**Background**

A parts warehouse stores its goods in free-standing racks and wants the racks brought to the pickers. It needs a low, battery-driven robot that finds its own way, drives under a rack, lifts it on a top plate, carries it off and sets it down. The maker is a small builder of warehouse vehicles and will make 400 a year.

**Goals**

- Carry 600 kg, with the load's centre up to 120 mm from the plate's middle and 0.6 m above the floor.
- Raise a rack in 2.5 s or less, with its feet at least 20 mm clear of a level floor.
- Let the rack keep its heading while the robot changes direction. Turn a rack by 90 degrees in 3 s.
- Reach 2 m/s laden on the level, and start on a 5 % ramp.
- Keep driving when one wheel crosses a dip of 3 mm.
- Work an 8-hour shift on one charge, a quarter of it driving laden and a quarter driving empty at 1 m/s, then recharge at a dock unaided.

**Constraints**

- Racks have a flat base, 900 mm square, with its underside 295 mm above the floor. The four corner legs stand 760 mm apart, clear, in both directions.
- Aisles are 1.1 m wide.
- Codes on the floor and under the middle of each rack must be read.
- People walk in the aisles. The robot must stop for anyone in its way, and gaps that close under the plate must keep 25 mm for fingers (ISO 13854).
- Mass is 150 kg at most, for the service hoist.
- A dead robot must be free to push, and open to repair with its plate down and no power.
- The site is indoors, on dry concrete.
- Tooling must suit 400 a year. The maker's mill can't reach the length of such a vehicle in one set-up.

**Design reasoning**

**What the rack leaves me**

The base is 295 mm up. I want about 30 mm to pass under it and 30 mm to lift it clear, so the plate travels 60 mm, from 265 to 325. A 900 mm rack has a diagonal of 1,273 mm and can't swing in a 1.1 m aisle. The body must therefore turn under a rack that stands still. The inner corners of the legs lie 380 × 1.414 = 537 mm from the middle. I round the ends of the body about that middle. Over the bumpers it measures 930 × 648 and swings in a circle of 966, which leaves 54 mm to a leg.

Laden, I carry 732 kg, or 7.2 kN. A load 120 off the middle adds 5.886 kN × 0.12 m = 706 N m of tilt.

**Six wheels on a floor that isn't flat**

To spin on the spot I want two driven wheels in the middle and a caster near each corner, 318 ahead of and behind the axle. On one rigid frame this fails at the foot of a ramp: the front casters rise 318 × 0.05 = 16 mm, and the driven wheels hang 8 mm in the air. Sprung casters would cure that, but then the driven wheels take nearly all the tilt of a load to one side. I split the chassis instead. A main frame carries the drives and front casters, and a sub-frame hinged 70 mm behind the axle carries the battery and rear casters. The ramp's foot asks 2.9 + 0.8 = 3.7 degrees of the hinge, and its stops stand at 4.5.

The hinge shares weight fore and aft, not left and right, so each drive also slides on two 16 mm posts, 5 mm down and 3.5 mm up. One spring can't serve an empty and a laden robot in so short a travel. Two coil springs of 4.5 N/mm press the wheel down when empty, and two polyurethane buffers of 300 N/mm take the payload. The posts stand 164 mm apart. An aluminium bracket 20 K warmer than the frame grows by 0.075 mm over that, so the posts are ground 0.1 under their bushes.

Each wheel is 170 mm across, with a 750 W servo and a 12:1 planetary gearbox whose bearings carry the wheel. At 3000 rpm that gives 2.2 m/s. Starting up 5 % at 0.5 m/s² takes 359 + 366 N, plus about 135 N of rolling drag: 37 N m a wheel, against 27 rated and 80 peak. The spring-applied brakes give 2 × 3.2 × 12 / 0.085 = 900 N, or 0.74 m/s² downhill.

Both frames are sand castings in A356, heat treated and milled. At 400 a year a die would not pay, and a weldment would need ribs, caster domes and hinge lugs joined and then straightened. The main frame's floor is 12 mm thick so that it feeds the low bosses as the casting freezes, and ribs feed the tall ones. Its top is milled in two set-ups.

**Sixty millimetres up, and level**

A central column would take the 706 N m in a short guide: 7 kN a side over 100 mm. It would also stand where the cameras look. Four screw jacks would stand on two frames that fold. I use links, which stand on both frames and follow the hinge.

Two cranks of 30 mm push the platform's front shaft through swing arms. On each side, lower links of 56, upper links of 106 and a coupler keep the platform level. Diagonal rods keep it over the middle. The rear links stand on the sub-frame, 115 mm behind the hinge, so the payload presses all six wheels down. I estimate 47 % on the driven pair.

Platform and payload weigh about 6.2 kN. On a 30 mm crank that is 186 N m, or about 210 with the arms' slant. A 400 W servo, a 120:1 gearbox and a 20:38 gear pair give 255 N m rated, and the motor's brake holds 1.5 × 120 × 1.9 = 342. Near the top the crank nears dead centre and the torque falls away. The cross shaft runs in two spherical roller bearings rated 44 kN static, against 10 kN with the load to one side.

Links are laser-cut S355, faced and bored. Their pivots are 20 mm shafts of 42CrMo4 in dry lined bushes.

**Turning the rack without wires**

A centre pivot with sliding pads would drag under 600 kg. I take a four-point ball slewing ring with a race of 298. With the load's centre 120 off the axis, beyond half the race's 149 mm radius, the far side of the ring is pulled upward, and a four-point race bears that too. A 17-tooth pinion on a 200 W gearmotor turns its 118 outside teeth. The plate carries no wires, so it turns endlessly with no slip ring. The ring's open bore lets one camera read the rack's code. A second looks down through the frame.

The platform under the ring is another A356 casting, with ribs 20 × 42.

**Skin, supply and safety**

The covers are vacuum-formed ABS, since one-sided tools suit the volume. Flat ABS panels, bent hot, close the ends. I reckon 75 W for electronics and brakes and 45 W for motion, so a shift takes 960 Wh. Iron phosphate cells would put 1,024 Wh into the battery's bay, but only 819 once aged to 80 %, and the bay can't grow by half between the lift's links and the charging funnel. I take denser NMC cells: 50.4 V × 30 Ah = 1,512 Wh. Their 84 cells of 5 Ah, in two layers, need 2.9 of the pack's 5.1 litres. A funnel guides the dock's plug.

A safety scanner looks forward. At 2.2 m/s, laden and downhill, braking at 0.7 m/s² takes 3.5 m and the response 0.6 m, so its field is set to 4.5 m. There is no safety scanner behind. In reverse the robot is held to 0.05 m/s and relies on its bumper, and it turns round to go further.

Cables bow over the chassis hinge between clamps, hang in a bow to each wheel motor, and loop to the platform with slack for the stroke.

**Putting it together, and getting back in**

On a stand, the frames are pinned, and then the guide posts go in from below. Casters, lower links, crank shaft, lift motor and drives follow, then the platform with its upper links and rods. Next come the turn drive, electrics, ring, covers and wheels, and the top plate last.

With the plate down, the covers are trapped under it. Eight key holes in plate and pad lie over the ring's screws, and free plate and ring as one, but only when the plate is parked. The pad therefore has eight holes of 20 mm over the plate's own screws too, whose heads measure 18. At any angle the plate lifts off, and then the covers, with no power needed. A button lifts the brakes of wheels and plate, and a socket takes 24 V from outside if the battery is dead.

**Check against the brief**

- 600 kg, 120 mm off centre: missed for now. I estimate up to 147 MPa in the platform's casting, against a yield of 165, which is thin: a factor of 1.1. It must be thickened until 110 MPa or less is left, a factor of 1.5. Where, and how much room the links beside it leave, must be worked out, and the load then tested. With the load to one side, one caster on the other side can go light. With the load's centre 0.6 m up and 120 mm ahead, I estimate that braking leaves only 70 N on the rear casters; with it behind, starting up 5 % leaves 150 N on the front ones. That is too thin to call stable: the wheel loads must be worked out with the final masses, then tested.
- Raising time: met, 127 degrees of crank at 79 deg/s = 1.6 s.
- Feet clear on the level: met with the load centred, at 325 − 295 less 2.4 mm of buffer, or nearly 28 mm. A load off centre tilts the rack a little; to be tested. At a ramp's foot the folded chassis takes some of this; to be tested.
- Heading kept while the body turns: met, by the endless plate.
- Quarter turn: met by calculation. A rack of 90 kg m² at 120 N m takes 2.3 s, and ring friction of up to 80 N m would still keep it within 3 s.
- Speed and ramp: 2.2 m/s, met. The start on 5 % is met on torque. Laden at the ramp's foot, the hinge reaches its stop and the buffers give back the rest; to be tested.
- 3 mm dip: to be tested. I expect at least 500 N left on the wheel with the full load centred, as the other drive then reaches its upper stop. With 300 kg it is about 230 N, enough to drive but not to brake fully on that wheel. Down 5 % the other wheel's 450 N alone gives 0.55 m/s², less than the scanner's field assumes, so the stopping distance across a dip must be worked out too.
- 8 hours: to be tested. An aged battery holds 50.4 V × 30 Ah × 0.8 = 1,210 Wh, of which 5 % is kept for lifting the brakes. That gives 144 W for 8 hours, 24 more than the 120, and only 18 more once a second scanner takes its 6. At the 135 N of drag taken above, the wheels alone use about 40 of the 45 W, so losses may eat that margin; a measured shift must show that it covers them.
- Docking: to be tested.
- Under the rack: met, with 30 mm above the lowered plate and 56 mm each side.
- Aisle: met, 966 mm for the turning body and 900 for a rack carried square, against 1,100. A rack's own quarter turn needs 1,273 mm, so it must be made where two aisles cross or in the open.
- Codes: both lines of sight are open; reading to be tested.
- Stopping for people: to be tested ahead. Missed behind: a carried rack stands 126 mm out past the bumper on each side, and its corners swing out as it turns. A second safety scanner must watch there. The charging funnel takes the middle of that end and the raised covers hide part of the flanks, so its place and its view along the sides and past the legs must be worked out.
- Finger gap: met between plate and covers, at 37 mm level and about 27 with the chassis folded to its stop. The latter leaves 2 mm for the tolerances of castings and formed covers, which must be added up and measured on the first robots. Missed inside the covers' opening: while the plate is up a hand can reach the lift there, and its links and cranks close tighter than 25 mm. A bellows between platform and covers must shut the opening; its folds need room with the plate down, and it must unclip from the covers for repair.
- Mass: met, 132 kg, with the battery at 12. That leaves 18 kg for the thicker platform, the second scanner and the bellows.
- Pushing when dead: met, with 24 V from outside once the battery is flat.
- Opening with no power: met at any angle of the plate, whose own screws come out through the pad.

The model that follows doesn't have the thicker platform, the second safety scanner and the bellows yet. Next:

1. Draw and test these three; release waits for them.
2. Measure a shift's energy and try the pack in its bay; the sub-frame's release waits for both.

design.py (build123d, millimetres) builds the pieces and their assembly, and ends with product, the parts list, where each made piece names the folder of its shop programs. Its other words: bodies: what moves as one, the first standing still; joins: how the copies of a body hold; joints: a tree, each at 0 in the pose drawn; stops: copies that meet at the end of a range; loops: pins that close a linkage; couples: gears, screws, belts and cables; rolls: how it runs on the floor; springs: their two ends; cables: drawn only; order: each copy with the way it comes from, and how far; show: about six seconds of the product at work; along: threaded on before the wire is fixed; bends: pressed aside as the other moves; carries: the load of its use; yearly: how many are made in a year; spec: the ratings, loads, sizes and flows of such a product; turn: leaves its place by turning; drives: what moves each axis; tools: tool points with their payload. Part 1 of 4:

FILE: design.py
"""Under-ride mobile robot, 600 kg: hinged chassis, link lift and turning top plate. +y is forward."""
import functools
import math

from build123d import *


# ---------------------------------------------------------------- shell
SKIRT_Z, DECK_Z, TOP_Z = 22, 160, 216
HALF_W, HALF_L = 311, 453  # at the skirt's edge
END_R, NOSE_R, CORNER_R, EDGE_R = 471, 200, 70, 7
LEAN = 3
WALL = 3.7  # the mean of 5 mm sheet that is blown to a bubble and then drawn down; the tool forms the inside, on which all else sits
SEAM = 14
BEVEL_X, BEVEL, BEVEL_R = 270, 20, 30
STEP_Y, STEP_R, STEP_HALF_W, STEP_CORNER_R, STEP_LEAN, STEP_TOP_R, STEP_FOOT_R = 361, 2200, 323, 70, 6, 12, 4
RAMP = [(274, 100), (87, 329)]  # foot of the front cover's raised part
RAMP_LEAN, RAMP_TOP_R, RAMP_FOOT_R = 45, 20, 12
FLARE_H, FLARE_R, FLARE_SLOPE, FLARE_TOP_R, FLARE_FOOT_R, ARCH_R = 8.5, 95, 36, 12, 25, 95
FINGER_GAP = 27  # between the covers' opening and all that sinks through it: 25 to ISO 13854, and 2 for the platform's sway
REAR_POSTS = [(s * x, y) for x, y in ((257, 121), (163, 225)) for s in (1, -1)]  # the battery slides out behind the inner pair
FRONT_POSTS = [(s * x, y) for x, y in ((255, 153), (120, 349)) for s in (1, -1)]
REAR_POST, FRONT_POST = 150, 95
WELL_R, WELL_SLOPE, WELL_MOUTH_R, SLEEVE_D, SLEEVE_FLANGE = 7.5, 30, 3, 8, 1
WINDOW_W, WINDOW_Z, WINDOW_R = 544, (37, 149), 10
REAR_SCANNER_Y, REAR_SCANNER_HOLE = 398, 47
FRONT_SCANNER_Y, FRONT_SCANNER_HOLE = 382, 86
GLUE = 0.2
PANEL_T, PANEL_Z, PANEL_TIP = 3, (24, 153), 14  # its edges lie level, and lap the window's all round
BACKING_W, BACKING_T = 10, 6
PANEL_IN = WALL + GLUE
NOSE_TURN = math.degrees(math.acos((HALF_L - NOSE_R) / (END_R - NOSE_R)))
NOSE_X = (END_R - NOSE_R) * math.sin(math.radians(NOSE_TURN))
PANEL_TURN = 35.5  # where the panel begins to follow the corner
BUTTON_AT, BUTTON_H, BUTTON_D = 24, (93, 57), 19  # degrees round the end, and heights up the panel
STOP_AT, STOP_H, STOP_D = 29.8, 95, 22
LAMP_AT, LAMP_SPAN, LAMP_H, LAMP_W = 27.5, 11, 36, 12
DISPLAY_AT, DISPLAY_H, DISPLAY_SIZE = -21.4, 85, (104, 64)
DISPLAY_SCREWS = [(u, v) for u in (-58, 58) for v in (-26, 26)]
SOCKET_Z, SOCKET_MOUTH, SOCKET_Y, SOCKET_SCREW_X = 125, (98, 42), -410, 30
DEPTH_H, DEPTH_WINDOW = 72, (80, 18)
RELEASE_H, RESCUE_H, RESCUE_D = 75, 105, 8  # the brake button and the socket for 24 V from outside, in the front panel
BUMPER_T, BUMPER_H, BUMPER_END_Y, BUMPER_CAP = 12, 17, 279, 24
LEAD_AT, LEAD_HOLE = (-267, 31), 10  # for the bumper's lead

# ---------------------------------------------------------------- top plate
PLATE_L, PLATE_W, PLATE_CORNER_R, PLATE_T, PAD_T = 852, 550, 30, 10, 2
PLATE_TOP, STROKE, RAISED = 310, 60, 45  # it stands part way up; right down, it keeps the 25 of ISO 13854 over the covers, with the chassis hinge on either stop
LOAD_OFFSET = 120  # how far from the middle the full load may stand
CAMERA_HOLE = 110
KEY_HOLE = 16  # one over each ring screw: plate and ring come off as one, with the lift down and no power
PAD_HOLE = 20  # one over each plate screw, whose head passes through: the plate comes off at any angle
LABEL_Y, LABEL_SIZE, LABEL_T = -331, (90, 58), 0.8
GREASE_AT, GREASE_D = (166, -66), 5

# ---------------------------------------------------------------- frames
FLOOR_Z, POCKET_Z, LOW_Z, RIB_Z, PAD_Z = 25, 36, 40, 53, 55
FRAME_IN, RIM, DRAFT = 12, 10, 2
MAIN_POCKET_Z = 37  # the main frame's floor feeds its low bosses as the casting freezes
FEED_W, FEED_Z, FEED_R = 12, 45, 3  # and ribs feed its tall ones
HINGE_Y, HINGE_Z, HINGE_SWING = -70, 70, 4.5  # the foot of a 5 % ramp takes 3.7 degrees
STOP_ARM, STOP_PIN_D, STOP_PIN_L, STOP_PLAY = 35, 12, 65, 0.4  # the pin stands above the hinge, in a curved slot whose ends fit round it
INNER_LUG, TONGUE, OUTER_LUG, LUG_TOP = (146, 167), (171, 197), (200, 223), 121
FORK_Y, TONGUE_Y, HEEL_Y = (-92, -42), (-92, -48), -128
BRIDGE_Z, TONGUE_Z, TONGUE_ROOT = 44, 49, -98  # the main frame runs through under the tongues
BEAM_Y, BEAM_Z = (-62, -42), 85  # and on from fork to fork
TONGUE_FACE, KEEPER_X, KEEPER_T, HINGE_HEAD_D = 193, 218, 3, 26
KEEPER_SCREWS = [(HINGE_Y + s * 9, 90) for s in (1, -1)]
TROUGH_X, TROUGH_Z, TROUGH_HALF, CRADLE_X, CRADLE_R, CRADLE_GAP = 182, 38, 46, 221, 62, 39
CASTER_X, CASTER_Y, CASTER_H, CASTER_D, CASTER_TRAIL, CASTER_BOLTS = 224, 318, 75, 50, 20, (75, 45)
DOME_R, DOME_IN_R, DOME_TOP, CASTER_SEAT_D = 65, 58, 89, 113
MAIN_DRAINS, SUB_DRAINS, DRAIN_D = [(125, 90), (110, 310), (250, 215)], [(40, -120), (128, -280), (68, -416)], 6.6  # they also hold the raw castings on the mill
FLOOR_HOLE, MOTOR_HOLE = 76, 60
TIGHT, LEAD_IN = 0.02, 0.5  # by which the seats of dowels and stop pins are small, and the chamfer at their mouths

# ---------------------------------------------------------------- wheel drives
AXLE_Z, TYRE_IN_D, WHEEL_X, WHEEL_W = 85, 154, 267, 46
CAP_D, CAP_T, CAP_PCD, CAP_PHASE = 160, 4, 60, 50
HUB_DISC, HUB_IN_D, HUB_PILOT_D, HUB_PCD = 8, 140, 78, 63
BRACKET_X, BRACKET_T, BRACKET_R, BRACKET_EAR, CROWN_HALF = 240, 30, 59, 97, 41
REBATE_W, REBATE = 120, 7  # for the gearbox's flange
BUMP, DROOP = 3.5, 5  # each drive slides on two posts, so far up and down from where the empty robot stands
GUIDE_D, GUIDE_Y, GUIDE_HEAD_D, GUIDE_HEAD_T, GUIDE_SEAT_D, GUIDE_PAD_Y = 16, 82, 20, 4, 20.5, (66, 104)
GUIDE_BUSH_D, GUIDE_BUSH_L, GUIDE_FLANGE_D, GUIDE_FLANGE = 18, 16, 24, 1
GUIDE_RUN = 0.1  # room for the warm drive bracket to grow between its two posts
YOKE_Z, YOKE_W, YOKE_T, YOKE_HOLE, YOKE_STUD_L = 150, 30, 10, 10.5, 24  # the nuts take hold before the coil springs press
COIL_WIRE, COIL_D, COIL_TURNS, COIL_FREE = 2, 20, 6.5, 40  # the coil springs keep the empty robot's wheels down
BUFFER_D, BUFFER_H, BUFFER_STUD_L, BUFFER_Y = 20, 25, 10, 57  # and the buffers those of the laden one
DOWEL_TIGHT, DOWEL_SLIP = 8 - TIGHT, 8.04  # the dowels are tight in the frame, and slip into what stands on it
NOSE_D, NOSE_PCD, NOSE_FLANGE = 90, 106, 11
WHEEL_RATIO = 12

# ---------------------------------------------------------------- lift
PIN_D, BUSH_D, BUSH_FLANGE, PLAY, RUN = 20, 23, 1.5, 0.2, 0.04
LINK_T, EYE_R, LINK_W, SLIM_W = 15, 17, 24, 20
LOWER_LINK, UPPER_LINK, SPAN, CRANK, ARM, ARM_BOW = 56, 106, 255, 30, 91, 11
LOWER_REAR, UPPER_REAR = (-185, 58), (-116, 185)  # the rear links stand 115 behind the hinge: the more the rear casters carry, the harder the front ones are held down
CROSS, ROD_PIVOT, ROD_END = (198, 95), (198, 170), (-86, 185)  # the diagonal rods end on a shaft of their own, ahead of the turn gearbox
LUG_X, LUG_R, LUG_FACED = (55, 84), 19, 23
SHOULDER_D, SEAT_X, SEAT_SIZE, SEAT_SCREW_X, SEAT_GRIP = 26, (73, 102), (16, 14), 89, 17
CROSS_D, TIE_END_D, CRANK_X, CRANK_T, CLAMP_AT = 25, 18, 55, 20, 24
FLAT_W, FLAT_DEEP = 8, 1  # under the set screws of the platform's shafts
BEARING_D, BEARING_W, SHIM_T = 52, 23, 1  # sealed spherical roller bearing 22205: C0 is 44 kN, and the full load at one side puts 10 kN on it
END_FLOAT = 0.2  # behind each bearing of the cross shaft
BLOCK_X, BLOCK_T, BLOCK_HALF, BLOCK_EAR, BLOCK_SCREW, BLOCK_DOWEL, EAR_H = 77, 25, 34, 58, 47, 24, 17
SWITCH_R, SWITCH_ANGLE = 35, 112
ROD_X = 108.5
MODULE, LIFT_PINION_TEETH, LIFT_TEETH, BACKLASH = 3, 20, 38, 0.1
GEAR_X, GEAR_W, LIFT_PINION_W, LIFT_AXIS_Z = -35, 28, 45, 122
GEAR_HUB_D, GEAR_L = 44, 60  # the hub gives the gear's keys their length
MOUNT_X, MOUNT_HALF, MOUNT_SCREW, MOUNT_DOWEL, MOUNT_RECESS = -2, 50, 39, 20, 10
MOUNT_GRIP, MOUNT_TAP, MOUNT_HEAD_D = 19, 24, 18  # the mount is screwed on from below, which leaves the gear's hub its room
LIFT_RATIO, LIFT_BODY_D, LIFT_PILOT_D, LIFT_PCD, LIFT_SHAFT_D, LIFT_WASHER_T = 120, 90, 68, 80, 25, 3  # planetary gearbox of the 90 frame
CLIP_T, GROOVE_W = 1.2, 1.3  # DIN 471
KEY_L, GEAR_KEY_L = 25, 56
GUARD_AT, GUARD_W, GUARD_Z, GUARD_FEET = (-47, 268), 96, 158, [(-65, 250), (-65, 298)]

# ---------------------------------------------------------------- plate turn
RING_TEETH, RING_BORE, RING_RACE, INNER_PCD, OUTER_PCD, RING_H, RING_STEP = 118, 190, 298, 212, 324, 28, 5
RING_NECK, RING_FLANGE = 262, 12  # the inner ring is screwed down by a flange
PLATFORM_R, PLATFORM_T, PLATFORM_BORE, PLATFORM_RIB, RIB_END_R = 148, 14, 110, (20, 42), 6
LUG_SHELF_W, LUG_SHELF_Y, LUG_SHELF_R = 188, (-150, 172), 12  # the part of the platform from which the lugs hang
TURN_AT, TURN_RECESS, TURN_PINION_TEETH, TURN_PINION_W, TURN_RATIO = 227, 6, 17, 23, 40
ZERO_AT = 200
CUP_R, CUP_T, CUP_H, CUP_GAP, CUP_SCREW_R = 32, 3, 30, 4, 25

# ---------------------------------------------------------------- electrics
BATTERY_SIZE, BATTERY_Y, BATTERY_PLAY = (298, 106, 162), -293, (3, 2)
STRAP_Y, STRAP_W, STRAP_SCREW_X, STRAP_SCREW_PITCH = -252, 36, 168, 18
STRAP_REACH = 12  # its back and legs reach so far behind its feet, towards the battery's middle
FOAM_SIZE, FOAM_SQUEEZE = (240, 32, 6), 2
SHEET_T, SHEET_R, BRACKET_NECK = 2.5, 2.5, 45
TRAY_X, TRAY_Y, TRAY_Z, TRAY_T = (176, 296), (-279, -132), 83, 3
TRAY_SCREWS = [(209, -272), (239, -272), (184, -140)]
BOARD_AT, BOARD_SIZE, BOARD_HOLES, BOARD_T, BOARD_POST = (237, -205), (110, 110), (100, 100), 1.6, 10
BOARD_PLUGS = {"supply": (45, 14), "controller": (45, -10), "buttons": (27, -46), "stop": (7, -46), "rear scanner": (-11, -46), "display": (-29, -46),
               "drive contactor": (45, -33), "charge contactor": (-46, -33), "rear lamps": (-46, -18), "bumper": (-46, -3), "battery": (-46, 14), "speaker": (-46, 31),
               "front lamps": (-33, 46), "drivers": (-18, 46), "safety relay": (8, 46), "lift switch": (33, 46)}
DRIVER_X, DRIVER_Y, DRIVER_PITCH = (157, 207), 145, 146
RESISTOR_AT, RESISTOR_PITCH = (270, 205), 64
BAY_AT, BAY_PITCH = (243, -190), 92
CONTACTOR_AT, CONTACTOR_PITCH = (100, -391), 52
BYPASS_AT, BYPASS_PITCH = (146, -387), 42  # beside each contactor: the charger's diode on the right, the precharge unit on the left
FUSE_AT, FUSE_PITCH = (0, -368), 62
RELAY_AT, RELAY_PITCH = (104, 394), 66
SPEAKER_AT, SPEAKER_PITCH = (-97, 394), 42
CAMERA_LEG_X, CAMERA_SHELF_Z, CAMERA_FEET, CAMERA_PITCH = 30, 133, [(53, -15), (53, 15)], 40
REAR_SHELF_Z, REAR_FEET, REAR_SCANNER_PITCH = 138, [(-44, -396), (44, -396)], 30
FRONT_SHELF_Z, FRONT_SHELF_T, FRONT_SCANNER_W, FRONT_SCANNER_PITCH = 100, 3, 80, (60, 20)  # it scans at 170, just over the deck
AIM_STUDS, AIM_STUD_L, AIM_STUD_IN, AIM_NUT_T, AIM_EAR_R = [(-52, -32), (-52, 32), (52, 0)], 70, 12, 5.2, 7  # from the scanner's axis
TRUNK_POST_X, TRUNK_POST_Y, LOOP_POST_X = 184, (-114, 56), -150  # the posts of the harness, each side of the hinge and under the lift's loop
HARNESS_Z, LEDGE_Z, LEDGE_Y = 135, 85, -104
TRUNK_D, LOOP_D, BAND_W, BAND_T, BAND_REACH = 16, 11, 15, 2, 9

PITCH = {3: 0.5, 4: 0.7, 5: 0.8, 6: 1.0, 8: 1.25, 10: 1.5}
CLEAR = {3: 3.4, 4: 4.5, 5: 5.5, 6: 6.6, 8: 9, 10: 11}
SIDES = (1, -1)
LOW = (Align.CENTER, Align.CENTER, Align.MIN)
HIGH = (Align.CENTER, Align.CENTER, Align.MAX)
UP, DOWN, RIGHT, LEFT, AHEAD, BACK = (0, 0, 1), (0, 0, -1), (1, 0, 0), (-1, 0, 0), (0, 1, 0), (0, -1, 0)


def sin(a):
    return math.sin(math.radians(a))


def cos(a):
    return math.cos(math.radians(a))


def tan(a):
    return math.tan(math.radians(a))


def polar(r, a, centre=(0, 0)):
    return centre[0] + r * cos(a), centre[1] + r * sin(a)


def circle_of(pcd, count, phase=0):
    return [polar(pcd / 2, phase + k * 360 / count) for k in range(count)]


def square_of(a, b=None, centre=(0, 0)):
    return [(centre[0] + i * a / 2, centre[1] + j * (b or a) / 2) for i, j in ((1, 1), (-1, 1), (-1, -1), (1, -1))]


def heading(a, b):
    return math.degrees(math.atan2(b[1] - a[1], b[0] - a[0]))


def elbow(a, first, b, second, hand=1):
    """Where a link from a meets a link from b, on the left of the line from a to b."""
    far = math.dist(a, b)
    return polar(first, heading(a, b) + hand * math.degrees(math.acos((first**2 + far**2 - second**2) / (2 * first * far))), a)


def crank_turn(rise):
    """How far the cranks turn to raise the platform by so much; the diagonal rods lead it on an arc."""
    sway = ROD_PIVOT[0] - ROD_END[0] - math.sqrt(ROD**2 - (ROD_END[1] + rise - ROD_PIVOT[1]) ** 2)
    tie = elbow(CROSS, CRANK, (UPPER[1][0] + sway, UPPER[1][1] + rise), ARM)
    return round(math.remainder(CRANK_ANGLE - heading(CROSS, tie), 360))


# The lift's pivots, as (y, z)
LOWER = [LOWER_REAR, (LOWER_REAR[0] + SPAN, LOWER_REAR[1])]
UPPER = [UPPER_REAR, (UPPER_REAR[0] + SPAN, UPPER_REAR[1])]
KNEE = [elbow(a, LOWER_LINK, b, UPPER_LINK) for a, b in zip(LOWER, UPPER)]
TIE = elbow(CROSS, CRANK, UPPER[1], ARM)
ROD = math.dist(ROD_END, ROD_PIVOT)
CRANK_ANGLE = heading(CROSS, TIE)
CRANK_DOWN, CRANK_UP = crank_turn(-RAISED), crank_turn(STROKE - RAISED)
LIFT_CENTRES = MODULE * (LIFT_TEETH + LIFT_PINION_TEETH) / 2
LIFT_AXIS = (CROSS[0] + math.sqrt(LIFT_CENTRES**2 - (LIFT_AXIS_Z - CROSS[1]) ** 2), LIFT_AXIS_Z)
# and the inner faces of its links, from the middle outward
ARM_X = LUG_X[0] - PLAY - BUSH_FLANGE - LINK_T
COUPLER_X = LUG_X[1] - LINK_T
LOWER_X = COUPLER_X - PLAY - BUSH_FLANGE - LINK_T
UPPER_X = LUG_X[1] + PLAY + BUSH_FLANGE
SEAT_Z = LOWER_REAR[1] - SEAT_SIZE[1] / 2
PLATE_Z = PLATE_TOP - PAD_T - PLATE_T
PLATFORM_Z = PLATE_Z - RING_H - RING_STEP
PIVOT_DROP = PLATFORM_Z - UPPER_REAR[1]
TURN_AXIS = polar(MODULE * (RING_TEETH + TURN_PINION_TEETH) / 2, TURN_AT)
ZERO_SWITCH = polar(OUTER_PCD / 2, ZERO_AT)
RING_TIP_R = MODULE * (RING_TEETH + 2) / 2
RING_HOLE_R, PINION_HOLE_R, CORNER_HOLE_R = (r + FINGER_GAP for r in (RING_TIP_R, CUP_R + CUP_T, LUG_SHELF_R))
SHELF_CORNERS = [(s * (LUG_SHELF_W / 2 - LUG_SHELF_R), LUG_SHELF_Y[1] - LUG_SHELF_R) for s in SIDES]
RING_DOWELS = circle_of(INNER_PCD, 2)
RING_SCREWS, PLATE_SCREWS = circle_of(INNER_PCD, 8, 22.5), circle_of(OUTER_PCD, 8)
END = Plane(origin=(0, -HALF_L, SKIRT_Z), x_dir=RIGHT, z_dir=(0, sin(LEAN), cos(LEAN)))  # the rear wall: y inward, z up its slope


# ================================================================ features that many pieces share
@functools.cache
def turned(*profile):
    """A solid about z from points (r, z)."""
    with BuildPart() as part:
        with BuildSketch(Plane.XZ):
            Polygon(*profile, align=None)
        revolve(axis=Axis.Z)
    return part.part


def drill_depth(size, depth):
    return depth + math.ceil(2 * PITCH[size])


def tapped(size, depth, through=0):
    """The room of a tapped hole that goes down from z = 0; its core hole is blind, or runs on to `through`."""
    core = round(size - PITCH[size] + 0.01, 1) / 2
    end = through or drill_depth(size, depth)
    return turned((0, 0), (size / 2, 0), (size / 2, -depth), (core, -depth), (core, -end), (0, -end - core / tan(70)))


def lead_in(d):
    return [(d / 2 + LEAD_IN, 0), (d / 2, -LEAD_IN)]


def dowel_hole(d, depth):
    """Reamed to depth, in a drilled hole with its point."""
    core = round(d - 0.2, 1) / 2
    return turned((0, 0), *lead_in(d), (d / 2, -depth), (core, -depth), (core, -depth - 1), (0, -depth - 1 - core / tan(70)))


def fitted_bore(d, depth):
    return turned((0, 0), *lead_in(d), (d / 2, -depth), (0, -depth))


def sunk_d(size):
    return round(2.24 * size + 0.4, 2)


def sunk(size, through):
    """Clearance hole and countersink for ISO 10642, with the head 0.2 under the face."""
    head, hole = sunk_d(size) / 2, CLEAR[size] / 2
    return turned((0, 0), (head, 0), (hole, hole - head), (hole, -through), (0, -through))


def facing(point, way, x_dir=None):
    """A place at point with its z along way."""
    return Plane(origin=point, x_dir=x_dir or (AHEAD if abs(way[0]) > 0.9 else RIGHT), z_dir=way).location


def across(x, at, side=1, angle=0):
    """A place on a cross axis through at = (y, z), its z pointing to that side and its x turned up from forward."""
    return facing((x, *at), (side, 0, 0), (0, cos(angle), sin(angle)))


def cut_at(tool, places):
    with Locations(*places):
        add(tool, mode=Mode.SUBTRACT)


@functools.cache
def pad(x, y, z, radius=4, top_r=0):
    """A drafted block over the ranges x, y and z."""
    with BuildPart() as part:
        with BuildSketch(Plane.XY.offset(z[0])):
            with Locations((sum(x) / 2, sum(y) / 2)):
                RectangleRounded(abs(x[1] - x[0]), abs(y[1] - y[0]), radius)
        extrude(amount=z[1] - z[0], taper=DRAFT)
        if top_r:
            fillet(part.faces().sort_by(Axis.Z)[-1].edges(), top_r)
    return part.part


@functools.cache
def boss(d, foot, top, top_r=0):
    """A drafted boss with a fillet at its foot."""
    base = d / 2 + (top - foot) * tan(DRAFT)
    with BuildPart() as part:
        with BuildSketch(Plane.XZ) as profile:
            Polygon((0, foot - 1), (base + 3, foot - 1), (base + 3, foot), (base, foot), (d / 2, top), (0, top), align=None)
            fillet(profile.vertices().sort_by_distance((base, foot))[0], 3)
            if top_r:
                fillet(profile.vertices().sort_by_distance((d / 2, top))[0], top_r)
        revolve(axis=Axis.Z)
    return part.part


def feed_rib(start, end):
    """A drafted rib on the main frame's floor, with a fillet at its foot. Its ends lie inside a boss and a wall."""
    way, base = heading(start, end), FEED_W / 2 + (FEED_Z - MAIN_POCKET_Z) * tan(DRAFT)
    half = [(base + FEED_R, MAIN_POCKET_Z - 1), (base + FEED_R, MAIN_POCKET_Z), (base, MAIN_POCKET_Z), (FEED_W / 2, FEED_Z)]
    with BuildPart() as part:
        with BuildSketch(Plane(origin=start, x_dir=(-sin(way), cos(way), 0), z_dir=(cos(way), sin(way), 0))) as profile:
            Polygon(*[(s * v, z) for s in SIDES for v, z in half[::s]], align=None)
            fillet([v for v in profile.vertices() if abs(v.X) < base + 1], FEED_R)
        extrude(amount=math.dist(start, end))
    return part.part


def hanging(sketch, top, deep, end_r=0, draft=DRAFT):
    """A drafted prism that hangs down from the height `top`."""
    with BuildPart() as part:
        extrude(sketch, amount=deep, taper=draft)
        if end_r:
            fillet(part.faces().sort_by(Axis.Z)[-1].edges(), end_r)
    return part.part.mirror(Plane.XY.offset(top / 2))


def corners(sketch):
    """The vertices at which an outline kinks."""
    found = []
    for vertex in sketch.vertices():
        ways = [e.tangent_at(float((e @ 1 - Vector(vertex)).length < 1e-4)) for e in sketch.edges() if min((e @ t - Vector(vertex)).length for t in (0, 1)) < 1e-4]
        if len(ways) == 2 and abs(ways[0].dot(ways[1])) < 0.999:
            found.append(vertex)
    return found


@functools.cache
def plan(inset):
    """The shell's outline at the skirt."""
    with BuildSketch() as outline:
        Circle(END_R - inset)
        Rectangle(2 * (HALF_W - inset), 2 * (HALF_L - inset), mode=Mode.INTERSECT)
        fillet([v for v in outline.vertices() if abs(v.Y) > HALF_L - inset - 1], NOSE_R - inset)
        fillet([v for v in outline.vertices() if abs(v.X) > HALF_W - inset - 1], CORNER_R - inset)
    return outline.sketch


@functools.cache
def teeth(count):
    """Involute spur wheel of 20 degrees, with a tooth on +x."""
    pitch = MODULE * count / 2
    base, tip, root, blend = pitch * cos(20), pitch + MODULE, pitch - 1.25 * MODULE, 0.9 if count < 30 else 0.5

    def half(r):
        press = math.acos(min(base / r, 1))
        return math.degrees((math.pi * MODULE / 2 - BACKLASH) / (2 * pitch) + tan(20) - math.radians(20) - math.tan(press) + press)

    start = max(base, root + blend)
    toe = half(root + blend) + math.degrees(blend / root)
    with BuildLine() as tooth:
        for s in SIDES:
            ThreePointArc(*[polar(r, s * half(r)) for r in (start, (start + tip) / 2, tip)])
            if start > root + blend:
                Line(polar(start, s * half(start)), polar(root + blend, s * half(start)))
            Line(polar(root + blend, s * half(root + blend)), polar(root, s * toe))
        ThreePointArc(*[polar(tip, s * half(tip)) for s in (-1, 0, 1)])
        Line(polar(root, toe), polar(root, 360 / count - toe))
    with BuildSketch() as outline:
        make_face([edge.rotate(Axis.Z, k * 360 / count) for k in range(count) for edge in tooth.edges()])
    return outline.sketch


# ================================================================ covers, built with their end toward -y
@functools.cache
def end_outline(inset):
    with BuildSketch() as outline:
        with Locations((0, HALF_L)):
            Circle(END_R - inset)
        with Locations((0, inset)):
            Rectangle(700, HALF_L + 80, align=(Align.CENTER, Align.MIN), mode=Mode.INTERSECT)
        fillet(outline.vertices().group_by(Axis.Y)[0], NOSE_R - inset)
    return outline.sketch


@functools.cache
def hull(inset):
    """The leaning walls."""
    foot, height = HALF_W - inset / cos(LEAN) + SKIRT_Z * tan(LEAN), 240
    with BuildPart() as part:
        with BuildSketch(END.offset(-60)):
            add(end_outline(inset))
        extrude(amount=350)
        with BuildSketch(Plane.XZ):
            Trapezoid(2 * foot, height, 90 - LEAN, align=(Align.CENTER, Align.MIN))
        extrude(amount=600, both=True, mode=Mode.INTERSECT)
        fillet([e for e in part.edges() if e.center().Y < -300 and abs(e.center().X) > 290 and 60 < e.center().Z < 180], CORNER_R - inset)
    return part.part


@functools.cache
def roof(inset):
    """The raised top with its side bevels."""
    x, z = BEVEL_X - inset * tan(BEVEL / 2), TOP_Z - inset
    eave = z - (400 - x) * tan(BEVEL)
    with BuildPart() as part:
        with BuildSketch(Plane.XZ) as profile:
            Polygon((-400, -10), (400, -10), (400, eave), (x, z), (-x, z), (-400, eave), align=None)
            fillet(profile.vertices().group_by(Axis.Y)[-1], BEVEL_R - inset)
        extrude(amount=600, both=True)
    return part.part


@functools.cache
def rear_top(inset):
    deck, shift = DECK_Z - inset, inset * (1 / cos(STEP_LEAN) - tan(STEP_LEAN))
    with BuildPart() as part:
        with BuildSketch(Plane.XY.offset(deck)) as foot:
            with Locations((0, STEP_R - STEP_Y)):
                Circle(STEP_R - shift)
            with Locations((0, -100)):
                Rectangle(2 * (STEP_HALF_W - shift), 600, mode=Mode.INTERSECT)
            fillet(foot.vertices().group_by(Axis.Y)[0], STEP_CORNER_R - shift)
        extrude(amount=80, taper=STEP_LEAN)
        add(roof(inset), mode=Mode.INTERSECT)
        fillet([e for e in part.edges() if e.bounding_box().min.Z > 175 and e.bounding_box().max.Y < -280], STEP_TOP_R - inset)
        with Locations((0, -100, deck)):
            Box(760, 900, deck, align=HIGH)
        fillet([e for e in part.edges() if abs(e.center().Z - deck) < 0.01 and -400 < e.center().Y < 150 and abs(e.center().X) < 340], STEP_FOOT_R + inset)
    return part.part


@functools.cache
def front_top(inset):
    deck, shift = DECK_Z - inset, inset * tan(RAMP_LEAN / 2)
    half = [(420, 200), (420, -RAMP[0][1]), *[(x, -y) for x, y in RAMP]]
    with BuildPart() as part:
        with BuildSketch(Plane.XY.offset(deck)) as foot:
            Polygon(*[(-x, y) for x, y in half], *half[::-1], align=None)
            if shift:
                offset(amount=-shift, kind=Kind.INTERSECTION)
            fillet([v for v in foot.vertices() if abs(v.X) < 150], 90 - shift)
            fillet([v for v in foot.vertices() if 250 < abs(v.X) < 300], 20 + shift)
        extrude(amount=62, taper=RAMP_LEAN)
        add(roof(inset), mode=Mode.INTERSECT)
        Box(660, 1200, 600, mode=Mode.INTERSECT)
        fillet([e for e in part.edges() if e.bounding_box().min.Z > 175 and e.bounding_box().max.Y < -20 and abs(e.center().X) < 329], RAMP_TOP_R - inset)
        with Locations((0, -100, deck)):
            Box(660, 900, deck, align=HIGH)
        fillet([e for e in part.edges() if abs(e.center().Z - deck) < 0.01 and -400 < e.center().Y < -50 and abs(e.center().X) < 329], RAMP_FOOT_R + inset)
    return part.part


@functools.cache
def flare(inset):
    """The swelling round a wheel; below the axle it runs straight down, so that the sheet leaves its tool."""
    x, r = FLARE_H - inset, FLARE_R - inset * tan(FLARE_SLOPE / 2)
    top, foot = (x, r), (-inset, r + FLARE_H / tan(FLARE_SLOPE))
    with BuildPart() as part:
        with BuildSketch() as profile:
            Polygon((-inset - 3, 0), (x, 0), top, foot, (-inset, foot[1] + 10), (-inset - 3, foot[1] + 10), align=None)
            fillet(profile.vertices().sort_by_distance(top)[0], FLARE_TOP_R - inset)
            fillet(profile.vertices().sort_by_distance(foot)[0], FLARE_FOOT_R + inset)
        revolve(axis=Axis.X, revolution_arc=180)
        extrude(part.faces().filter_by(Plane.XY), amount=AXLE_Z - 5, dir=DOWN)
    return Pos(HALF_W - (AXLE_Z - SKIRT_Z) * tan(LEAN), 0, AXLE_Z) * part.part.rotate(Axis.Y, -LEAN)


def cover_posts(rear):
    """Each post as (x, y), the height of its top and that of the cover there."""
    posts, length, top = (REAR_POSTS, REAR_POST, TOP_Z) if rear else (FRONT_POSTS, FRONT_POST, DECK_Z)
    return [(x, -y) for x, y in posts], PAD_Z + length, top


@functools.cache
def cover_form(rear, inset):
    """A cover's outside, or with inset its inside, which is the forming tool."""
    posts, seat, top = cover_posts(rear)
    floor, r = seat + WALL - inset, WELL_R + inset * tan(45 - WELL_SLOPE / 2)
    brim, rim = top - inset + 0.05, 0.2 if inset else 2
    mouth = (r + (brim - floor) * tan(WELL_SLOPE), brim)
    walls = hull(inset).shell()
    with BuildPart() as well:
        with BuildSketch(Plane.XZ) as profile:
            Polygon((0, floor), (r, floor), mouth, (mouth[0] + rim, brim), (mouth[0] + rim, brim + 1), (0, brim + 1), align=None)
            if not inset:
                fillet(profile.vertices().sort_by_distance(mouth)[0], WELL_MOUTH_R)
        revolve(axis=Axis.Z)
    with BuildPart() as part:
        add((rear_top if rear else front_top)(inset))
        add(hull(inset), mode=Mode.INTERSECT)
        fillet([e for e in part.edges() if e.bounding_box().min.Z > 150 and e.center().Y < 20 and all(walls.distance_to(e @ t) < 1e-3 for t in (0.2, 0.5))], EDGE_R - inset)
        add([flare(inset), flare(inset).rotate(Axis.Z, 180)])
        cut_at(well.part, posts)
    return part.part


def opening_bays(rear):
    """The centres and the radius of the bays for the turn pinion, or for the platform's front corners."""
    return ([TURN_AXIS], PINION_HOLE_R) if rear else ([(x, -y) for x, y in SHELF_CORNERS], CORNER_HOLE_R)


@functools.cache
def ring_opening(rear):
    centres, radius = opening_bays(rear)
    with BuildSketch() as outline:
        Circle(RING_HOLE_R)
        with Locations(*centres):
            Circle(radius)
    return outline.sketch


def cover(rear):
    posts, seat, top = cover_posts(rear)
    scanner_y, scanner_hole = (REAR_SCANNER_Y, REAR_SCANNER_HOLE) if rear else (FRONT_SCANNER_Y, FRONT_SCANNER_HOLE)
    with BuildPart() as part:
        add(cover_form(rear, 0))
        with Locations((0, -SEAM / 2, SKIRT_Z)):
            Box(700, 500, 300, align=(Align.CENTER, Align.MAX, Align.MIN), mode=Mode.INTERSECT)
        add(cover_form(rear, WALL), mode=Mode.SUBTRACT)
        with Locations(across(0, (0, AXLE_Z))):
            Cylinder(ARCH_R, 700, mode=Mode.SUBTRACT)
        with Locations(across(-HALF_W, LEAD_AT)):
            Cylinder(LEAD_HOLE / 2, 20, mode=Mode.SUBTRACT)
        with BuildSketch(Plane.XY.offset(DECK_Z - 10)):
            add(ring_opening(rear))
            with Locations((0, -scanner_y)):
                RectangleRounded(scanner_hole, scanner_hole, 3.5)
        extrude(amount=80, mode=Mode.SUBTRACT)
        with Locations(*[(x, y, seat) for x, y in posts]):
            Cylinder(SLEEVE_D / 2 + 0.2, 12, mode=Mode.SUBTRACT)
        with BuildSketch(Plane.XZ.offset(370)):
            with Locations((0, sum(WINDOW_Z) / 2)):
                RectangleRounded(WINDOW_W, WINDOW_Z[1] - WINDOW_Z[0], WINDOW_R)
        extrude(amount=100, mode=Mode.SUBTRACT)
    return part.part


def make_rear_cover():
    return cover(True)


def make_front_cover():
    return cover(False)


def seam_lip(side):
    """Bonded under the front cover; its tongue closes the seam and lets the rear cover swing."""
    with BuildPart() as part:
        with Locations((side * 250, SEAM / 2, 180)):
            Box(84, 48, 40, align=LOW)
        add(roof(PANEL_IN), mode=Mode.INTERSECT)
        add(roof(14.5), mode=Mode.SUBTRACT)
        with BuildPart(mode=Mode.SUBTRACT):
            with Locations((side * 250, SEAM / 2 + 1, 170)):
                Box(100, 40, 60, align=(Align.CENTER, Align.MAX, Align.MIN))
            add(roof(12), mode=Mode.SUBTRACT)
    return part.part


def make_right_seam_lip():
    return seam_lip(1)


def make_left_seam_lip():
    return seam_lip(-1)


# ================================================================ end panels, built on END
def on_panel(angle, height, deep=0):
    """A place on the panel's face, with z outward and y up."""
    r = END_R - PANEL_IN - deep
    return facing((r * sin(angle), HALF_L - r * cos(angle), height), (sin(angle), -cos(angle), 0), (cos(angle), sin(angle), 0))


def on_flat(height, deep=0):
    return facing((0, PANEL_IN + deep, height), BACK)


SOCKET_H = (SOCKET_Z - SKIRT_Z + PANEL_IN * sin(LEAN)) / cos(LEAN)
DISPLAY = on_panel(DISPLAY_AT, DISPLAY_H) * Rot(0, 0.5, 0)
BACKING_IN = PANEL_IN + PANEL_T + GLUE
BACKING_AT = (0, (PANEL_Z[1] - SKIRT_Z) * tan(LEAN) - HALF_L, DECK_Z - WALL - GLUE - BACKING_T)


@functools.cache
def panel_band(outer, inner):
    """The strip between two insets from the end's outline, as far as the panel reaches."""
    def edge(inset, s):
        corner = polar(END_R - CORNER_R, PANEL_TURN - 90, (0, HALF_L))
        arcs = [((NOSE_X, NOSE_R), NOSE_R, 0, NOSE_TURN), ((0, HALF_L), END_R, NOSE_TURN, PANEL_TURN), (corner, CORNER_R, PANEL_TURN, PANEL_TURN + PANEL_TIP)]
        return [[(s * x, y) for x, y in (polar(r - inset, t - 90, c) for t in (a, (a + b) / 2, b))] for c, r, a, b in arcs]

    with BuildSketch() as band:
        with BuildLine():
            for inset in (outer, inner):
                Line((-NOSE_X, inset), (NOSE_X, inset))
                for s in SIDES:
                    for arc in edge(inset, s):
                        ThreePointArc(*arc)
            for s in SIDES:
                Line(edge(outer, s)[-1][-1], edge(inner, s)[-1][-1])
        make_face()
    return band.sketch


@functools.cache
def panel_blank():
    with BuildPart() as part:
        extrude(panel_band(PANEL_IN, PANEL_IN + PANEL_T), amount=DECK_Z, dir=UP)
        with Locations(END.location.inverse() * Pos(0, -HALF_L, PANEL_Z[0])):
            Box(700, 400, PANEL_Z[1] - PANEL_Z[0], align=LOW, mode=Mode.INTERSECT)
    return part.part


def make_panel_rib():
    """Bonded under the deck and to the panel's back: the panel's top edge is caught between it and the cover, and bears on it when the stop button is struck."""
    with BuildPart() as part:
        extrude(panel_band(BACKING_IN, BACKING_IN + BACKING_W), amount=BACKING_T, dir=UP)
    return part.part


def panel_holes(rear):
    """Each opening's place, width, height and corner radius."""
    lamp = 2 * (END_R - PANEL_IN) * sin(LAMP_SPAN / 2) + 1
    holes = [(on_panel(s * LAMP_AT, LAMP_H), lamp, LAMP_W + 1, 1.5) for s in SIDES]
    holes += [(on_panel(STOP_AT, STOP_H), STOP_D + 0.6, STOP_D + 0.6, 0)]
    if not rear:
        holes += [(on_panel(BUTTON_AT, h), d + 0.6, d + 0.6, 0) for h, d in ((RELEASE_H, BUTTON_D), (RESCUE_H, RESCUE_D))]
        return holes + [(on_flat(DEPTH_H), DEPTH_WINDOW[0] + 1, DEPTH_WINDOW[1] + 1, 4)]
    holes += [(on_panel(BUTTON_AT, h), BUTTON_D + 0.6, BUTTON_D + 0.6, 0) for h in BUTTON_H]
    return holes + [(DISPLAY, DISPLAY_SIZE[0] + 1, DISPLAY_SIZE[1] + 1, 2), (on_flat(SOCKET_H), *SOCKET_MOUTH, 2)]


def panel(rear):
    with BuildPart() as part:
        add(panel_blank())
        for place, width, height, radius in panel_holes(rear):
            with BuildSketch(Plane(place).offset(2)):
                RectangleRounded(width, height, radius) if radius else Circle(width / 2)
            extrude(amount=-14, mode=Mode.SUBTRACT)
    return part.part


def make_rear_panel():
    return panel(True)


def make_front_panel():
    return panel(False)


DISPLAY_BACK, THIN = 16, 2.5  # THIN: the wall of small mouldings


def behind_panel(deep):
    """All that lies more than `deep` behind the rear panel's glue line, in the display's coordinates."""
    with BuildPart() as part:
        extrude(end_outline(PANEL_IN + PANEL_T + GLUE + deep), amount=200)
    return part.part.transform_shape(Plane(DISPLAY).forward_transform)


def oblong(width, height, radius):
    with BuildSketch() as outline:
        RectangleRounded(width, height, radius)
    return outline.sketch


def make_display_frame():
    """A flange that is bonded to the panel, a wall round the display, and four bosses."""
    (w, h), back = DISPLAY_SIZE, -DISPLAY_BACK - 3
    with BuildPart() as part:
        add(hanging(oblong(w + 24, h + 13, 4), 0, -back, draft=1))
        add(behind_panel(THIN), mode=Mode.SUBTRACT)
        add(hanging(oblong(w + 1.6 + 2 * THIN, h + 1.6 + 2 * THIN, 3), 0, -back, draft=1))
        with Locations(*[(u, v, back) for u, v in DISPLAY_SCREWS]):
            Cone(3.2, 3.5, -back, align=LOW)
            Cone(1.2, 1.1, 8.5, align=LOW, mode=Mode.SUBTRACT)
        with BuildSketch(Plane.XY.offset(back)):
            RectangleRounded(w + 1.6, h + 1.6, 1)
        extrude(amount=-back, taper=1, mode=Mode.SUBTRACT)
        add(behind_panel(0), mode=Mode.INTERSECT)
    return part.part


FUNNEL_DEEP, THROAT, THROAT_DEEP = 28.5, (36, 18), 12  # the throat has centred the plug 3.5 before it meets the pins

def funnel_way():
    with BuildPart() as part:
        for z, size in ((0, [v - 0.4 for v in THROAT]), (THROAT_DEEP, THROAT), (FUNNEL_DEEP, SOCKET_MOUTH)):
            with BuildSketch(Plane.XY.offset(z)):
                Rectangle(*size)
        loft(ruled=True)
    return part.part


def make_funnel():
    """Leads the charger's plug to the contacts; z points out of the robot."""
    with BuildPart() as part:
        for z, size, wall in ((0, THROAT, THIN - 0.2), (THROAT_DEEP - 1.5, THROAT, THIN), (FUNNEL_DEEP - 1.5, SOCKET_MOUTH, THIN - 0.1), (FUNNEL_DEEP, SOCKET_MOUTH, THIN)):
            with BuildSketch(Plane.XY.offset(z)):
                Rectangle(*[v + 2 * wall for v in size])
        loft(ruled=True)
        with GridLocations(2 * SOCKET_SCREW_X, 0, 2, 1):
            Cone(3.6, 4, THROAT_DEEP + 8, align=LOW)
            Cone(1.45, 1.3, THROAT_DEEP + 3, align=LOW, mode=Mode.SUBTRACT)
        add(funnel_way(), mode=Mode.SUBTRACT)
    return part.part


def bumper_section(grow=0):
    with BuildSketch() as section:
        with Locations((-2, 0)):
            Rectangle(BUMPER_T + 2 + grow, BUMPER_H + 2 * grow, align=(Align.MIN, Align.CENTER))
        fillet(section.vertices().group_by(Axis.X)[-1], 6 + grow)
    return section.sketch


BUMPER_Z = SKIRT_Z + BUMPER_H / 2 - 2


def bumper():
    way = Wire([e for e in (plan(0).wire() & Pos(0, -BUMPER_END_Y - 150) * Box(700, 300, 10)).edges()])
    start = Plane(origin=(HALF_W, -BUMPER_END_Y, 0), x_dir=RIGHT, z_dir=BACK)
    with BuildPart() as part:
        sweep((Pos(0, 0, BUMPER_Z) * (start * bumper_section())).face(), Pos(0, 0, BUMPER_Z) * way)
        add(hull(-0.1), mode=Mode.SUBTRACT)
    return part.part


def bumper_cap():
    with BuildPart() as part:
        extrude(bumper_section(1), amount=BUMPER_CAP / 2, both=True)
        split(bisect_by=Plane.YZ)
        fillet([e for e in part.edges() if abs(e.center().Z) > 1 and e.center().X > 1], 1.5)
    return part.part


# ================================================================ frames
DOMES = [(s * CASTER_X, CASTER_Y) for s in SIDES]
END_BAY = ((-172, 172), (356, HALF_L))


def mirrored(points):
    return [(s * x, y) for x, y in points for s in SIDES]


def both(boxes):
    return [((min(s * x[0], s * x[1]), max(s * x[0], s * x[1])), y) for x, y in boxes for s in SIDES]


def pair(centre, pitch, along_y=True):
    return [(centre[0], centre[1] + s * pitch / 2) if along_y else (centre[0] + s * pitch / 2, centre[1]) for s in SIDES]


def rectangle(x, y, mode=Mode.ADD):
    with Locations((sum(x) / 2, sum(y) / 2)):
        Rectangle(abs(x[1] - x[0]), abs(y[1] - y[0]), mode=mode)


@functools.cache
def caster_room(stock):
    deep = CASTER_H - stock - FLOOR_Z
    with BuildPart() as room:
        with Locations((0, 0, FLOOR_Z)):
            Cone(DOME_IN_R, DOME_IN_R - deep * tan(DRAFT), deep, align=LOW)
        if stock:
            fillet(room.edges().sort_by(Axis.Z)[-1], 3)
    return room.part


def ribbed_tray(reach, notches, bays, pocket_z, lands, way, stock):
    """A frame's floor with rim, ribs and caster domes. way is 1 for the front frame and -1 for the rear."""
    domes = [(x, way * y) for x, y in DOMES]
    with BuildPart() as part:
        with BuildSketch(Plane.XY.offset(FLOOR_Z)) as outline:
            add(plan(FRAME_IN))
            rectangle((-HALF_W, HALF_W), (reach, way * HALF_L), Mode.INTERSECT)
            for x, y in notches:
                rectangle(x, y, Mode.SUBTRACT)
            fillet(corners(outline), 3)
        extrude(amount=RIB_Z - FLOOR_Z, taper=DRAFT)
        pockets = []
        for x, y in bays:
            with BuildSketch(mode=Mode.PRIVATE) as bay:
                rectangle(x, y)
                add(plan(FRAME_IN + RIM), mode=Mode.INTERSECT)
                with Locations(*domes):
                    Circle(DOME_R + 5, mode=Mode.SUBTRACT)
                for land in lands:
                    rectangle(*land, Mode.SUBTRACT)
                fillet(corners(bay), 7)
            pockets.append(hanging(bay.faces().sort_by(SortBy.AREA)[-1], RIB_Z, RIB_Z - pocket_z, 4))
        add(pockets, mode=Mode.SUBTRACT)
        with Locations(*domes):
            add(boss(2 * DOME_R - 2, RIB_Z, DOME_TOP + stock))
        cut_at(caster_room(stock), domes)
    return part.part


def add_bosses(bosses, stock):
    add([boss(d - 2 * stock * tan(DRAFT), foot, top + stock).moved(Pos(*at)) for places, d, foot, top in bosses for at in places])


def caster_holes(way):
    return [p for x, y in DOMES for p in square_of(*CASTER_BOLTS, (x, way * y))]


def caster_seats(way):
    """A caster is screwed on from below, so that it can be changed with nothing else taken off."""
    with Locations(*[(x, way * y, CASTER_H) for x, y in DOMES]):
        Cylinder(CASTER_SEAT_D / 2, 15, align=HIGH, mode=Mode.SUBTRACT)
    with Locations(*caster_holes(way)):
        Cylinder(8 / 2, DOME_TOP, align=LOW, mode=Mode.SUBTRACT)


def floor_hole(d):
    return turned((0, FLOOR_Z), (d / 2, FLOOR_Z), (d / 2 + 0.5, POCKET_Z + 4), (0, POCKET_Z + 4))


def drains(places):
    with Locations(*mirrored(places)):
        Cylinder(DRAIN_D / 2, RIB_Z, align=LOW, mode=Mode.SUBTRACT)


def pivot_seat(y):
    """The slots in which a lower shaft's square ends lie, and the holes for their screws, which come from below."""
    half, deep = (SEAT_SIZE[0] + 0.1) / 2, PAD_Z - SEAT_Z
    with BuildPart(mode=Mode.PRIVATE) as slot:
        with BuildSketch(Plane.YZ):
            Polygon(*[(s * v, z) for s in SIDES for v, z in [(half, 0), (half, deep - LEAD_IN), (half + LEAD_IN, deep)][::s]], align=None)
        extrude(amount=20, both=True)
    with Locations(*[(s * SEAT_SCREW_X, y, SEAT_Z) for s in SIDES]):
        add(slot.part, mode=Mode.SUBTRACT)
        add(turned((0, 0), (CLEAR[8] / 2, 0), (CLEAR[8] / 2, -SEAT_GRIP), (7.5, -SEAT_GRIP), (7.5, FLOOR_Z - SEAT_Z), (0, FLOOR_Z - SEAT_Z)), mode=Mode.SUBTRACT)


HINGES, FORK_W = [across(s * KEEPER_X, (HINGE_Y, HINGE_Z), s) for s in SIDES], KEEPER_X - INNER_LUG[0] + 2
STOP_PINS = [across(s * KEEPER_X, (HINGE_Y, HINGE_Z + STOP_ARM), s) for s in SIDES]
DRIVE_X = BRACKET_X - REBATE + BRACKET_T / 2
BLOCK_MID, MOUNT_MID = BLOCK_X + BLOCK_T / 2, MOUNT_X + BLOCK_T / 2
GUIDES, BUFFERS = ([p for s in SIDES for p in pair((s * x, 0), 2 * y)] for x, y in ((DRIVE_X, GUIDE_Y), (DRIVE_X + REBATE / 2, BUFFER_Y)))
BLOCK_BOLTS, BLOCK_DOWELS = (mirrored(pair((BLOCK_MID, CROSS[0]), 2 * y)) for y in (BLOCK_SCREW, BLOCK_DOWEL))
MOUNT_BOLTS, MOUNT_DOWELS = (pair((MOUNT_MID, LIFT_AXIS[0]), 2 * y) for y in (MOUNT_SCREW, MOUNT_DOWEL))
FRAME_DOWELS = BLOCK_DOWELS + MOUNT_DOWELS
DRIVERS = [(s * x, DRIVER_Y) for x in DRIVER_X[::-1] for s in SIDES]
DRIVER_FEET = [p for at in DRIVERS for p in pair(at, DRIVER_PITCH)]
RELAY_FEET, SPEAKER_FEET = pair(RELAY_AT, RELAY_PITCH, False), square_of(SPEAKER_PITCH, centre=SPEAKER_AT)
SPEAKER_HOLES = [SPEAKER_AT, *[polar(14, k * 45, SPEAKER_AT) for k in range(8)]]
RESISTOR_FEET = mirrored(pair(RESISTOR_AT, RESISTOR_PITCH))
UNIT_FEET = DRIVER_FEET + RELAY_FEET + SPEAKER_FEET + RESISTOR_FEET
MAIN_FEET = UNIT_FEET + CAMERA_FEET
AIM_FEET = [(x, FRONT_SCANNER_Y + y) for x, y in AIM_STUDS]
LONG_POST_FEET = mirrored([(TRUNK_POST_X, TRUNK_POST_Y[1])]) + [(LOOP_POST_X, TRUNK_POST_Y[1])]
MAIN_POSTS = FRONT_POSTS + LONG_POST_FEET + GUARD_FEET + AIM_FEET
DRIVE_PADS = both([([DRIVE_X + i * (GUIDE_FLANGE_D / 2 + 1) for i in SIDES], tuple(s * y for y in GUIDE_PAD_Y)) for s in SIDES])
LIFT_PADS = both([((BLOCK_X + 0.5, 103.5), (LOWER[1][0] - 20, CROSS[0] + BLOCK_EAR + 2))]) + [((MOUNT_X - 1, MOUNT_X + BLOCK_T + 1), (LIFT_AXIS[0] - MOUNT_HALF - 2, LIFT_AXIS[0] + MOUNT_HALF + 2))]

# From each tall boss that stands free to the nearest heavy wall: the outer posts to the drives' pads, the guard's feet to the lift's pads, the scanner's studs to the cross rib
FEEDS = [((x, y), (x, GUIDE_PAD_Y[1])) for x, y in FRONT_POSTS[:2]] + [((x, y), (wall, y)) for (x, y), wall in zip(GUARD_FEET, (-BLOCK_MID, MOUNT_X))]
FEEDS += [((x, y), (x, AIM_FEET[0][1])) for x, y in AIM_FEET[1:]]


def main_casting(stock):
    notches = both([((CRADLE_X + 1, HALF_W), (-CRADLE_GAP, CRADLE_GAP)), ((263, HALF_W), (-120, 96)), ((0, OUTER_LUG[0] + 3), (-120, FORK_Y[0]))])
    notches += [((1 - INNER_LUG[0], INNER_LUG[0] - 1), (-120, BEAM_Y[0]))]
    bays = [((-90, 90), (BEAM_Y[1], 42)), ((-77, 77), (50, 268)), ((27, 148), (276, 343)), ((-148, -6), (276, 343)), END_BAY]
    bays += both([((104, 178), (54, 256)), ((186, HALF_W), (62, 262))])
    lands = [((MOUNT_X - 4, MOUNT_X + BLOCK_T + 4), (LIFT_AXIS[0] - MOUNT_HALF - 5, 300)), *both([((233, HALF_W), (0, 108))])]
    cradle = turned((0, CRADLE_X - 4), (CRADLE_R, CRADLE_X), (CRADLE_R, HALF_W), (0, HALF_W))  # round the wheel's gearbox at its lowest
    with BuildPart() as part:
        add(ribbed_tray(-106, notches, bays, MAIN_POCKET_Z, lands, 1, stock))
        cut_at(cradle, [across(0, (0, AXLE_Z - DROOP), s) for s in SIDES])
        cut_at(hanging(oblong(OUTER_LUG[0] - INNER_LUG[1] + 1, 80, 4), RIB_Z, RIB_Z - BRIDGE_Z, 3), mirrored([((INNER_LUG[1] + OUTER_LUG[0]) / 2, HINGE_Y)]))
        add([pad(x, y, (FLOOR_Z, LUG_TOP), 7, 2.5) for x, y in both([(INNER_LUG, FORK_Y), (OUTER_LUG, FORK_Y)])])
        add(pad((-INNER_LUG[0] - 12, INNER_LUG[0] + 12), BEAM_Y, (FLOOR_Z, BEAM_Z), 5, 2.5))
        cut_at(hanging(oblong(170, 2 * TROUGH_HALF + 3, 9), LUG_TOP + 1, LUG_TOP + 1 - TROUGH_Z, 3), mirrored([(TROUGH_X, 0)]))
        cut_at(hanging(oblong(GEAR_W + 10, 96, 6), RIB_Z, RIB_Z - POCKET_Z + 5, 3), [(GEAR_X + GEAR_W / 2 - 1.5, CROSS[0])])
        add([pad(x, y, (RIB_Z - 0.5, PAD_Z + stock)) for x, y in DRIVE_PADS + LIFT_PADS])
        add_bosses([(MAIN_FEET, 12, MAIN_POCKET_Z, LOW_Z), ([p for p in MAIN_POSTS if p not in LONG_POST_FEET[:2]], 16, MAIN_POCKET_Z, PAD_Z)], stock)
        add_bosses([(LONG_POST_FEET[:2], 16, POCKET_Z, PAD_Z)], stock)  # the trunk's posts stand where two ribs meet, with their feet sunk in the floor
        add([feed_rib(*way) for way in FEEDS])
        cut_at(floor_hole(FLOOR_HOLE), [(0, 0)])
    return part.part


def make_main_frame():
    with BuildPart() as part:
        add(main_casting(0))
        cut_at(tapped(10, 22, 31), [(*p, PAD_Z) for p in BLOCK_BOLTS])
        with Locations(*[facing((*p, FLOOR_Z + GUIDE_HEAD_T), DOWN) for p in GUIDES]):
            Cylinder(GUIDE_SEAT_D / 2, GUIDE_HEAD_T, align=LOW, mode=Mode.SUBTRACT)
            add(fitted_bore(GUIDE_D, PAD_Z - FLOOR_Z), mode=Mode.SUBTRACT)
        with Locations(*[facing((*p, FLOOR_Z), DOWN) for p in MOUNT_BOLTS]):
            CounterBoreHole(CLEAR[10] / 2, MOUNT_HEAD_D / 2, PAD_Z - MOUNT_GRIP - FLOOR_Z, PAD_Z - FLOOR_Z)
        cut_at(dowel_hole(DOWEL_TIGHT, 12), [(*p, PAD_Z) for p in FRAME_DOWELS])
        cut_at(tapped(6, 14), [(*p, PAD_Z) for p in MAIN_POSTS])
        cut_at(tapped(4, 10), [(*p, LOW_Z) for p in MAIN_FEET])
        pivot_seat(LOWER[1][0])
        caster_seats(1)
        drains(MAIN_DRAINS)
        with Locations(*SPEAKER_HOLES):
            Cylinder(8 / 2, PAD_Z, align=LOW, mode=Mode.SUBTRACT)
        with Locations(*[(s * (KEEPER_X + 5), sum(FORK_Y) / 2, PAD_Z) for s in SIDES]):
            Box(10, 80, LUG_TOP, align=LOW, mode=Mode.SUBTRACT)
        cut_at(fitted_bore(HINGE_HEAD_D, 30), HINGES)
        cut_at(fitted_bore(PIN_D, FORK_W), HINGES)
        cut_at(fitted_bore(STOP_PIN_D - TIGHT, FORK_W), STOP_PINS)
        cut_at(tapped(5, 20), [across(s * KEEPER_X, at, s) for s in SIDES for at in KEEPER_SCREWS])
    return part.part


BAY_FEET = mirrored(pair(BAY_AT, BAY_PITCH))
CONTACTOR_FEET, FUSE_FEET = mirrored(pair(CONTACTOR_AT, CONTACTOR_PITCH)), pair(FUSE_AT, FUSE_PITCH, False)
BYPASS_FEET = mirrored(pair(BYPASS_AT, BYPASS_PITCH))
SUB_FEET = BAY_FEET + CONTACTOR_FEET + BYPASS_FEET + FUSE_FEET + REAR_FEET
BATTERY_FEET = square_of(200, 70, (0, BATTERY_Y))
STRAP_FEET = mirrored(pair((STRAP_SCREW_X, STRAP_Y), STRAP_SCREW_PITCH))
REAR_POST_FEET = [(x, -y) for x, y in REAR_POSTS]
TRAY_FEET = mirrored(TRAY_SCREWS)
SHORT_POST_FEET = mirrored([(TRUNK_POST_X, TRUNK_POST_Y[0])])
SUB_PADS = both([((BLOCK_X + 0.5, 103.5), (LOWER_REAR[0] - 19, LOWER_REAR[0] + 19))])
STRAP_PADS = both([((STRAP_SCREW_X - 15, STRAP_SCREW_X + 8), (STRAP_Y - STRAP_W / 2, REAR_POST_FEET[-1][1] + 10))])  # the inner posts stand on them too


def sub_casting(stock):
    """The front wall of the battery's bay keeps the pack clear of the lowered links. The turn motor dips into a hole in the floor."""
    half_w, half_l = (size / 2 + play for size, play in zip(BATTERY_SIZE, BATTERY_PLAY))
    notches = both([((INNER_LUG[0] - 6, HALF_W), (TONGUE_ROOT, 0)), ((TONGUE[1] + 1, HALF_W), (-113, 0))])
    link_bay = (LOWER_REAR[0] - 27, -79)
    bays = [((-77, 77), link_bay), ((-half_w, half_w), (BATTERY_Y - half_l, BATTERY_Y + half_l)), (END_BAY[0], (-END_BAY[1][1], -END_BAY[1][0]))]
    bays += both([((104, TONGUE[0] + 1), link_bay), ((TONGUE[1], HALF_W), (-262, -122))])
    with BuildPart() as part:
        add(ribbed_tray(HINGE_Y, notches, bays, POCKET_Z, both([((INNER_LUG[0] - 24, HALF_W), (-113, 0))]), -1, stock))
        add([pad(x, y, (FLOOR_Z, LUG_TOP), 8, 4) for x, y in both([(TONGUE, TONGUE_Y)])] + [pad(x, y, (FLOOR_Z, LEDGE_Z + 3), 8, 4) for x, y in both([(TONGUE, (HEEL_Y, HINGE_Y))])])
        add([pad(x, y, (RIB_Z - 0.5, PAD_Z + stock)) for x, y in SUB_PADS + STRAP_PADS])
        add_bosses([(SUB_FEET, 12, POCKET_Z, LOW_Z), (BATTERY_FEET, 18, POCKET_Z, LOW_Z), (TRAY_FEET[-2:], 14, RIB_Z, TRAY_Z)], stock)
        with Locations(*at_height(REAR_POST_FEET, FLOOR_Z)):
            Cone(9, 9 - (PAD_Z + stock - FLOOR_Z) * tan(DRAFT), PAD_Z + stock - FLOOR_Z, align=LOW)
        cut_at(floor_hole(MOTOR_HOLE), [TURN_AXIS])
    return part.part
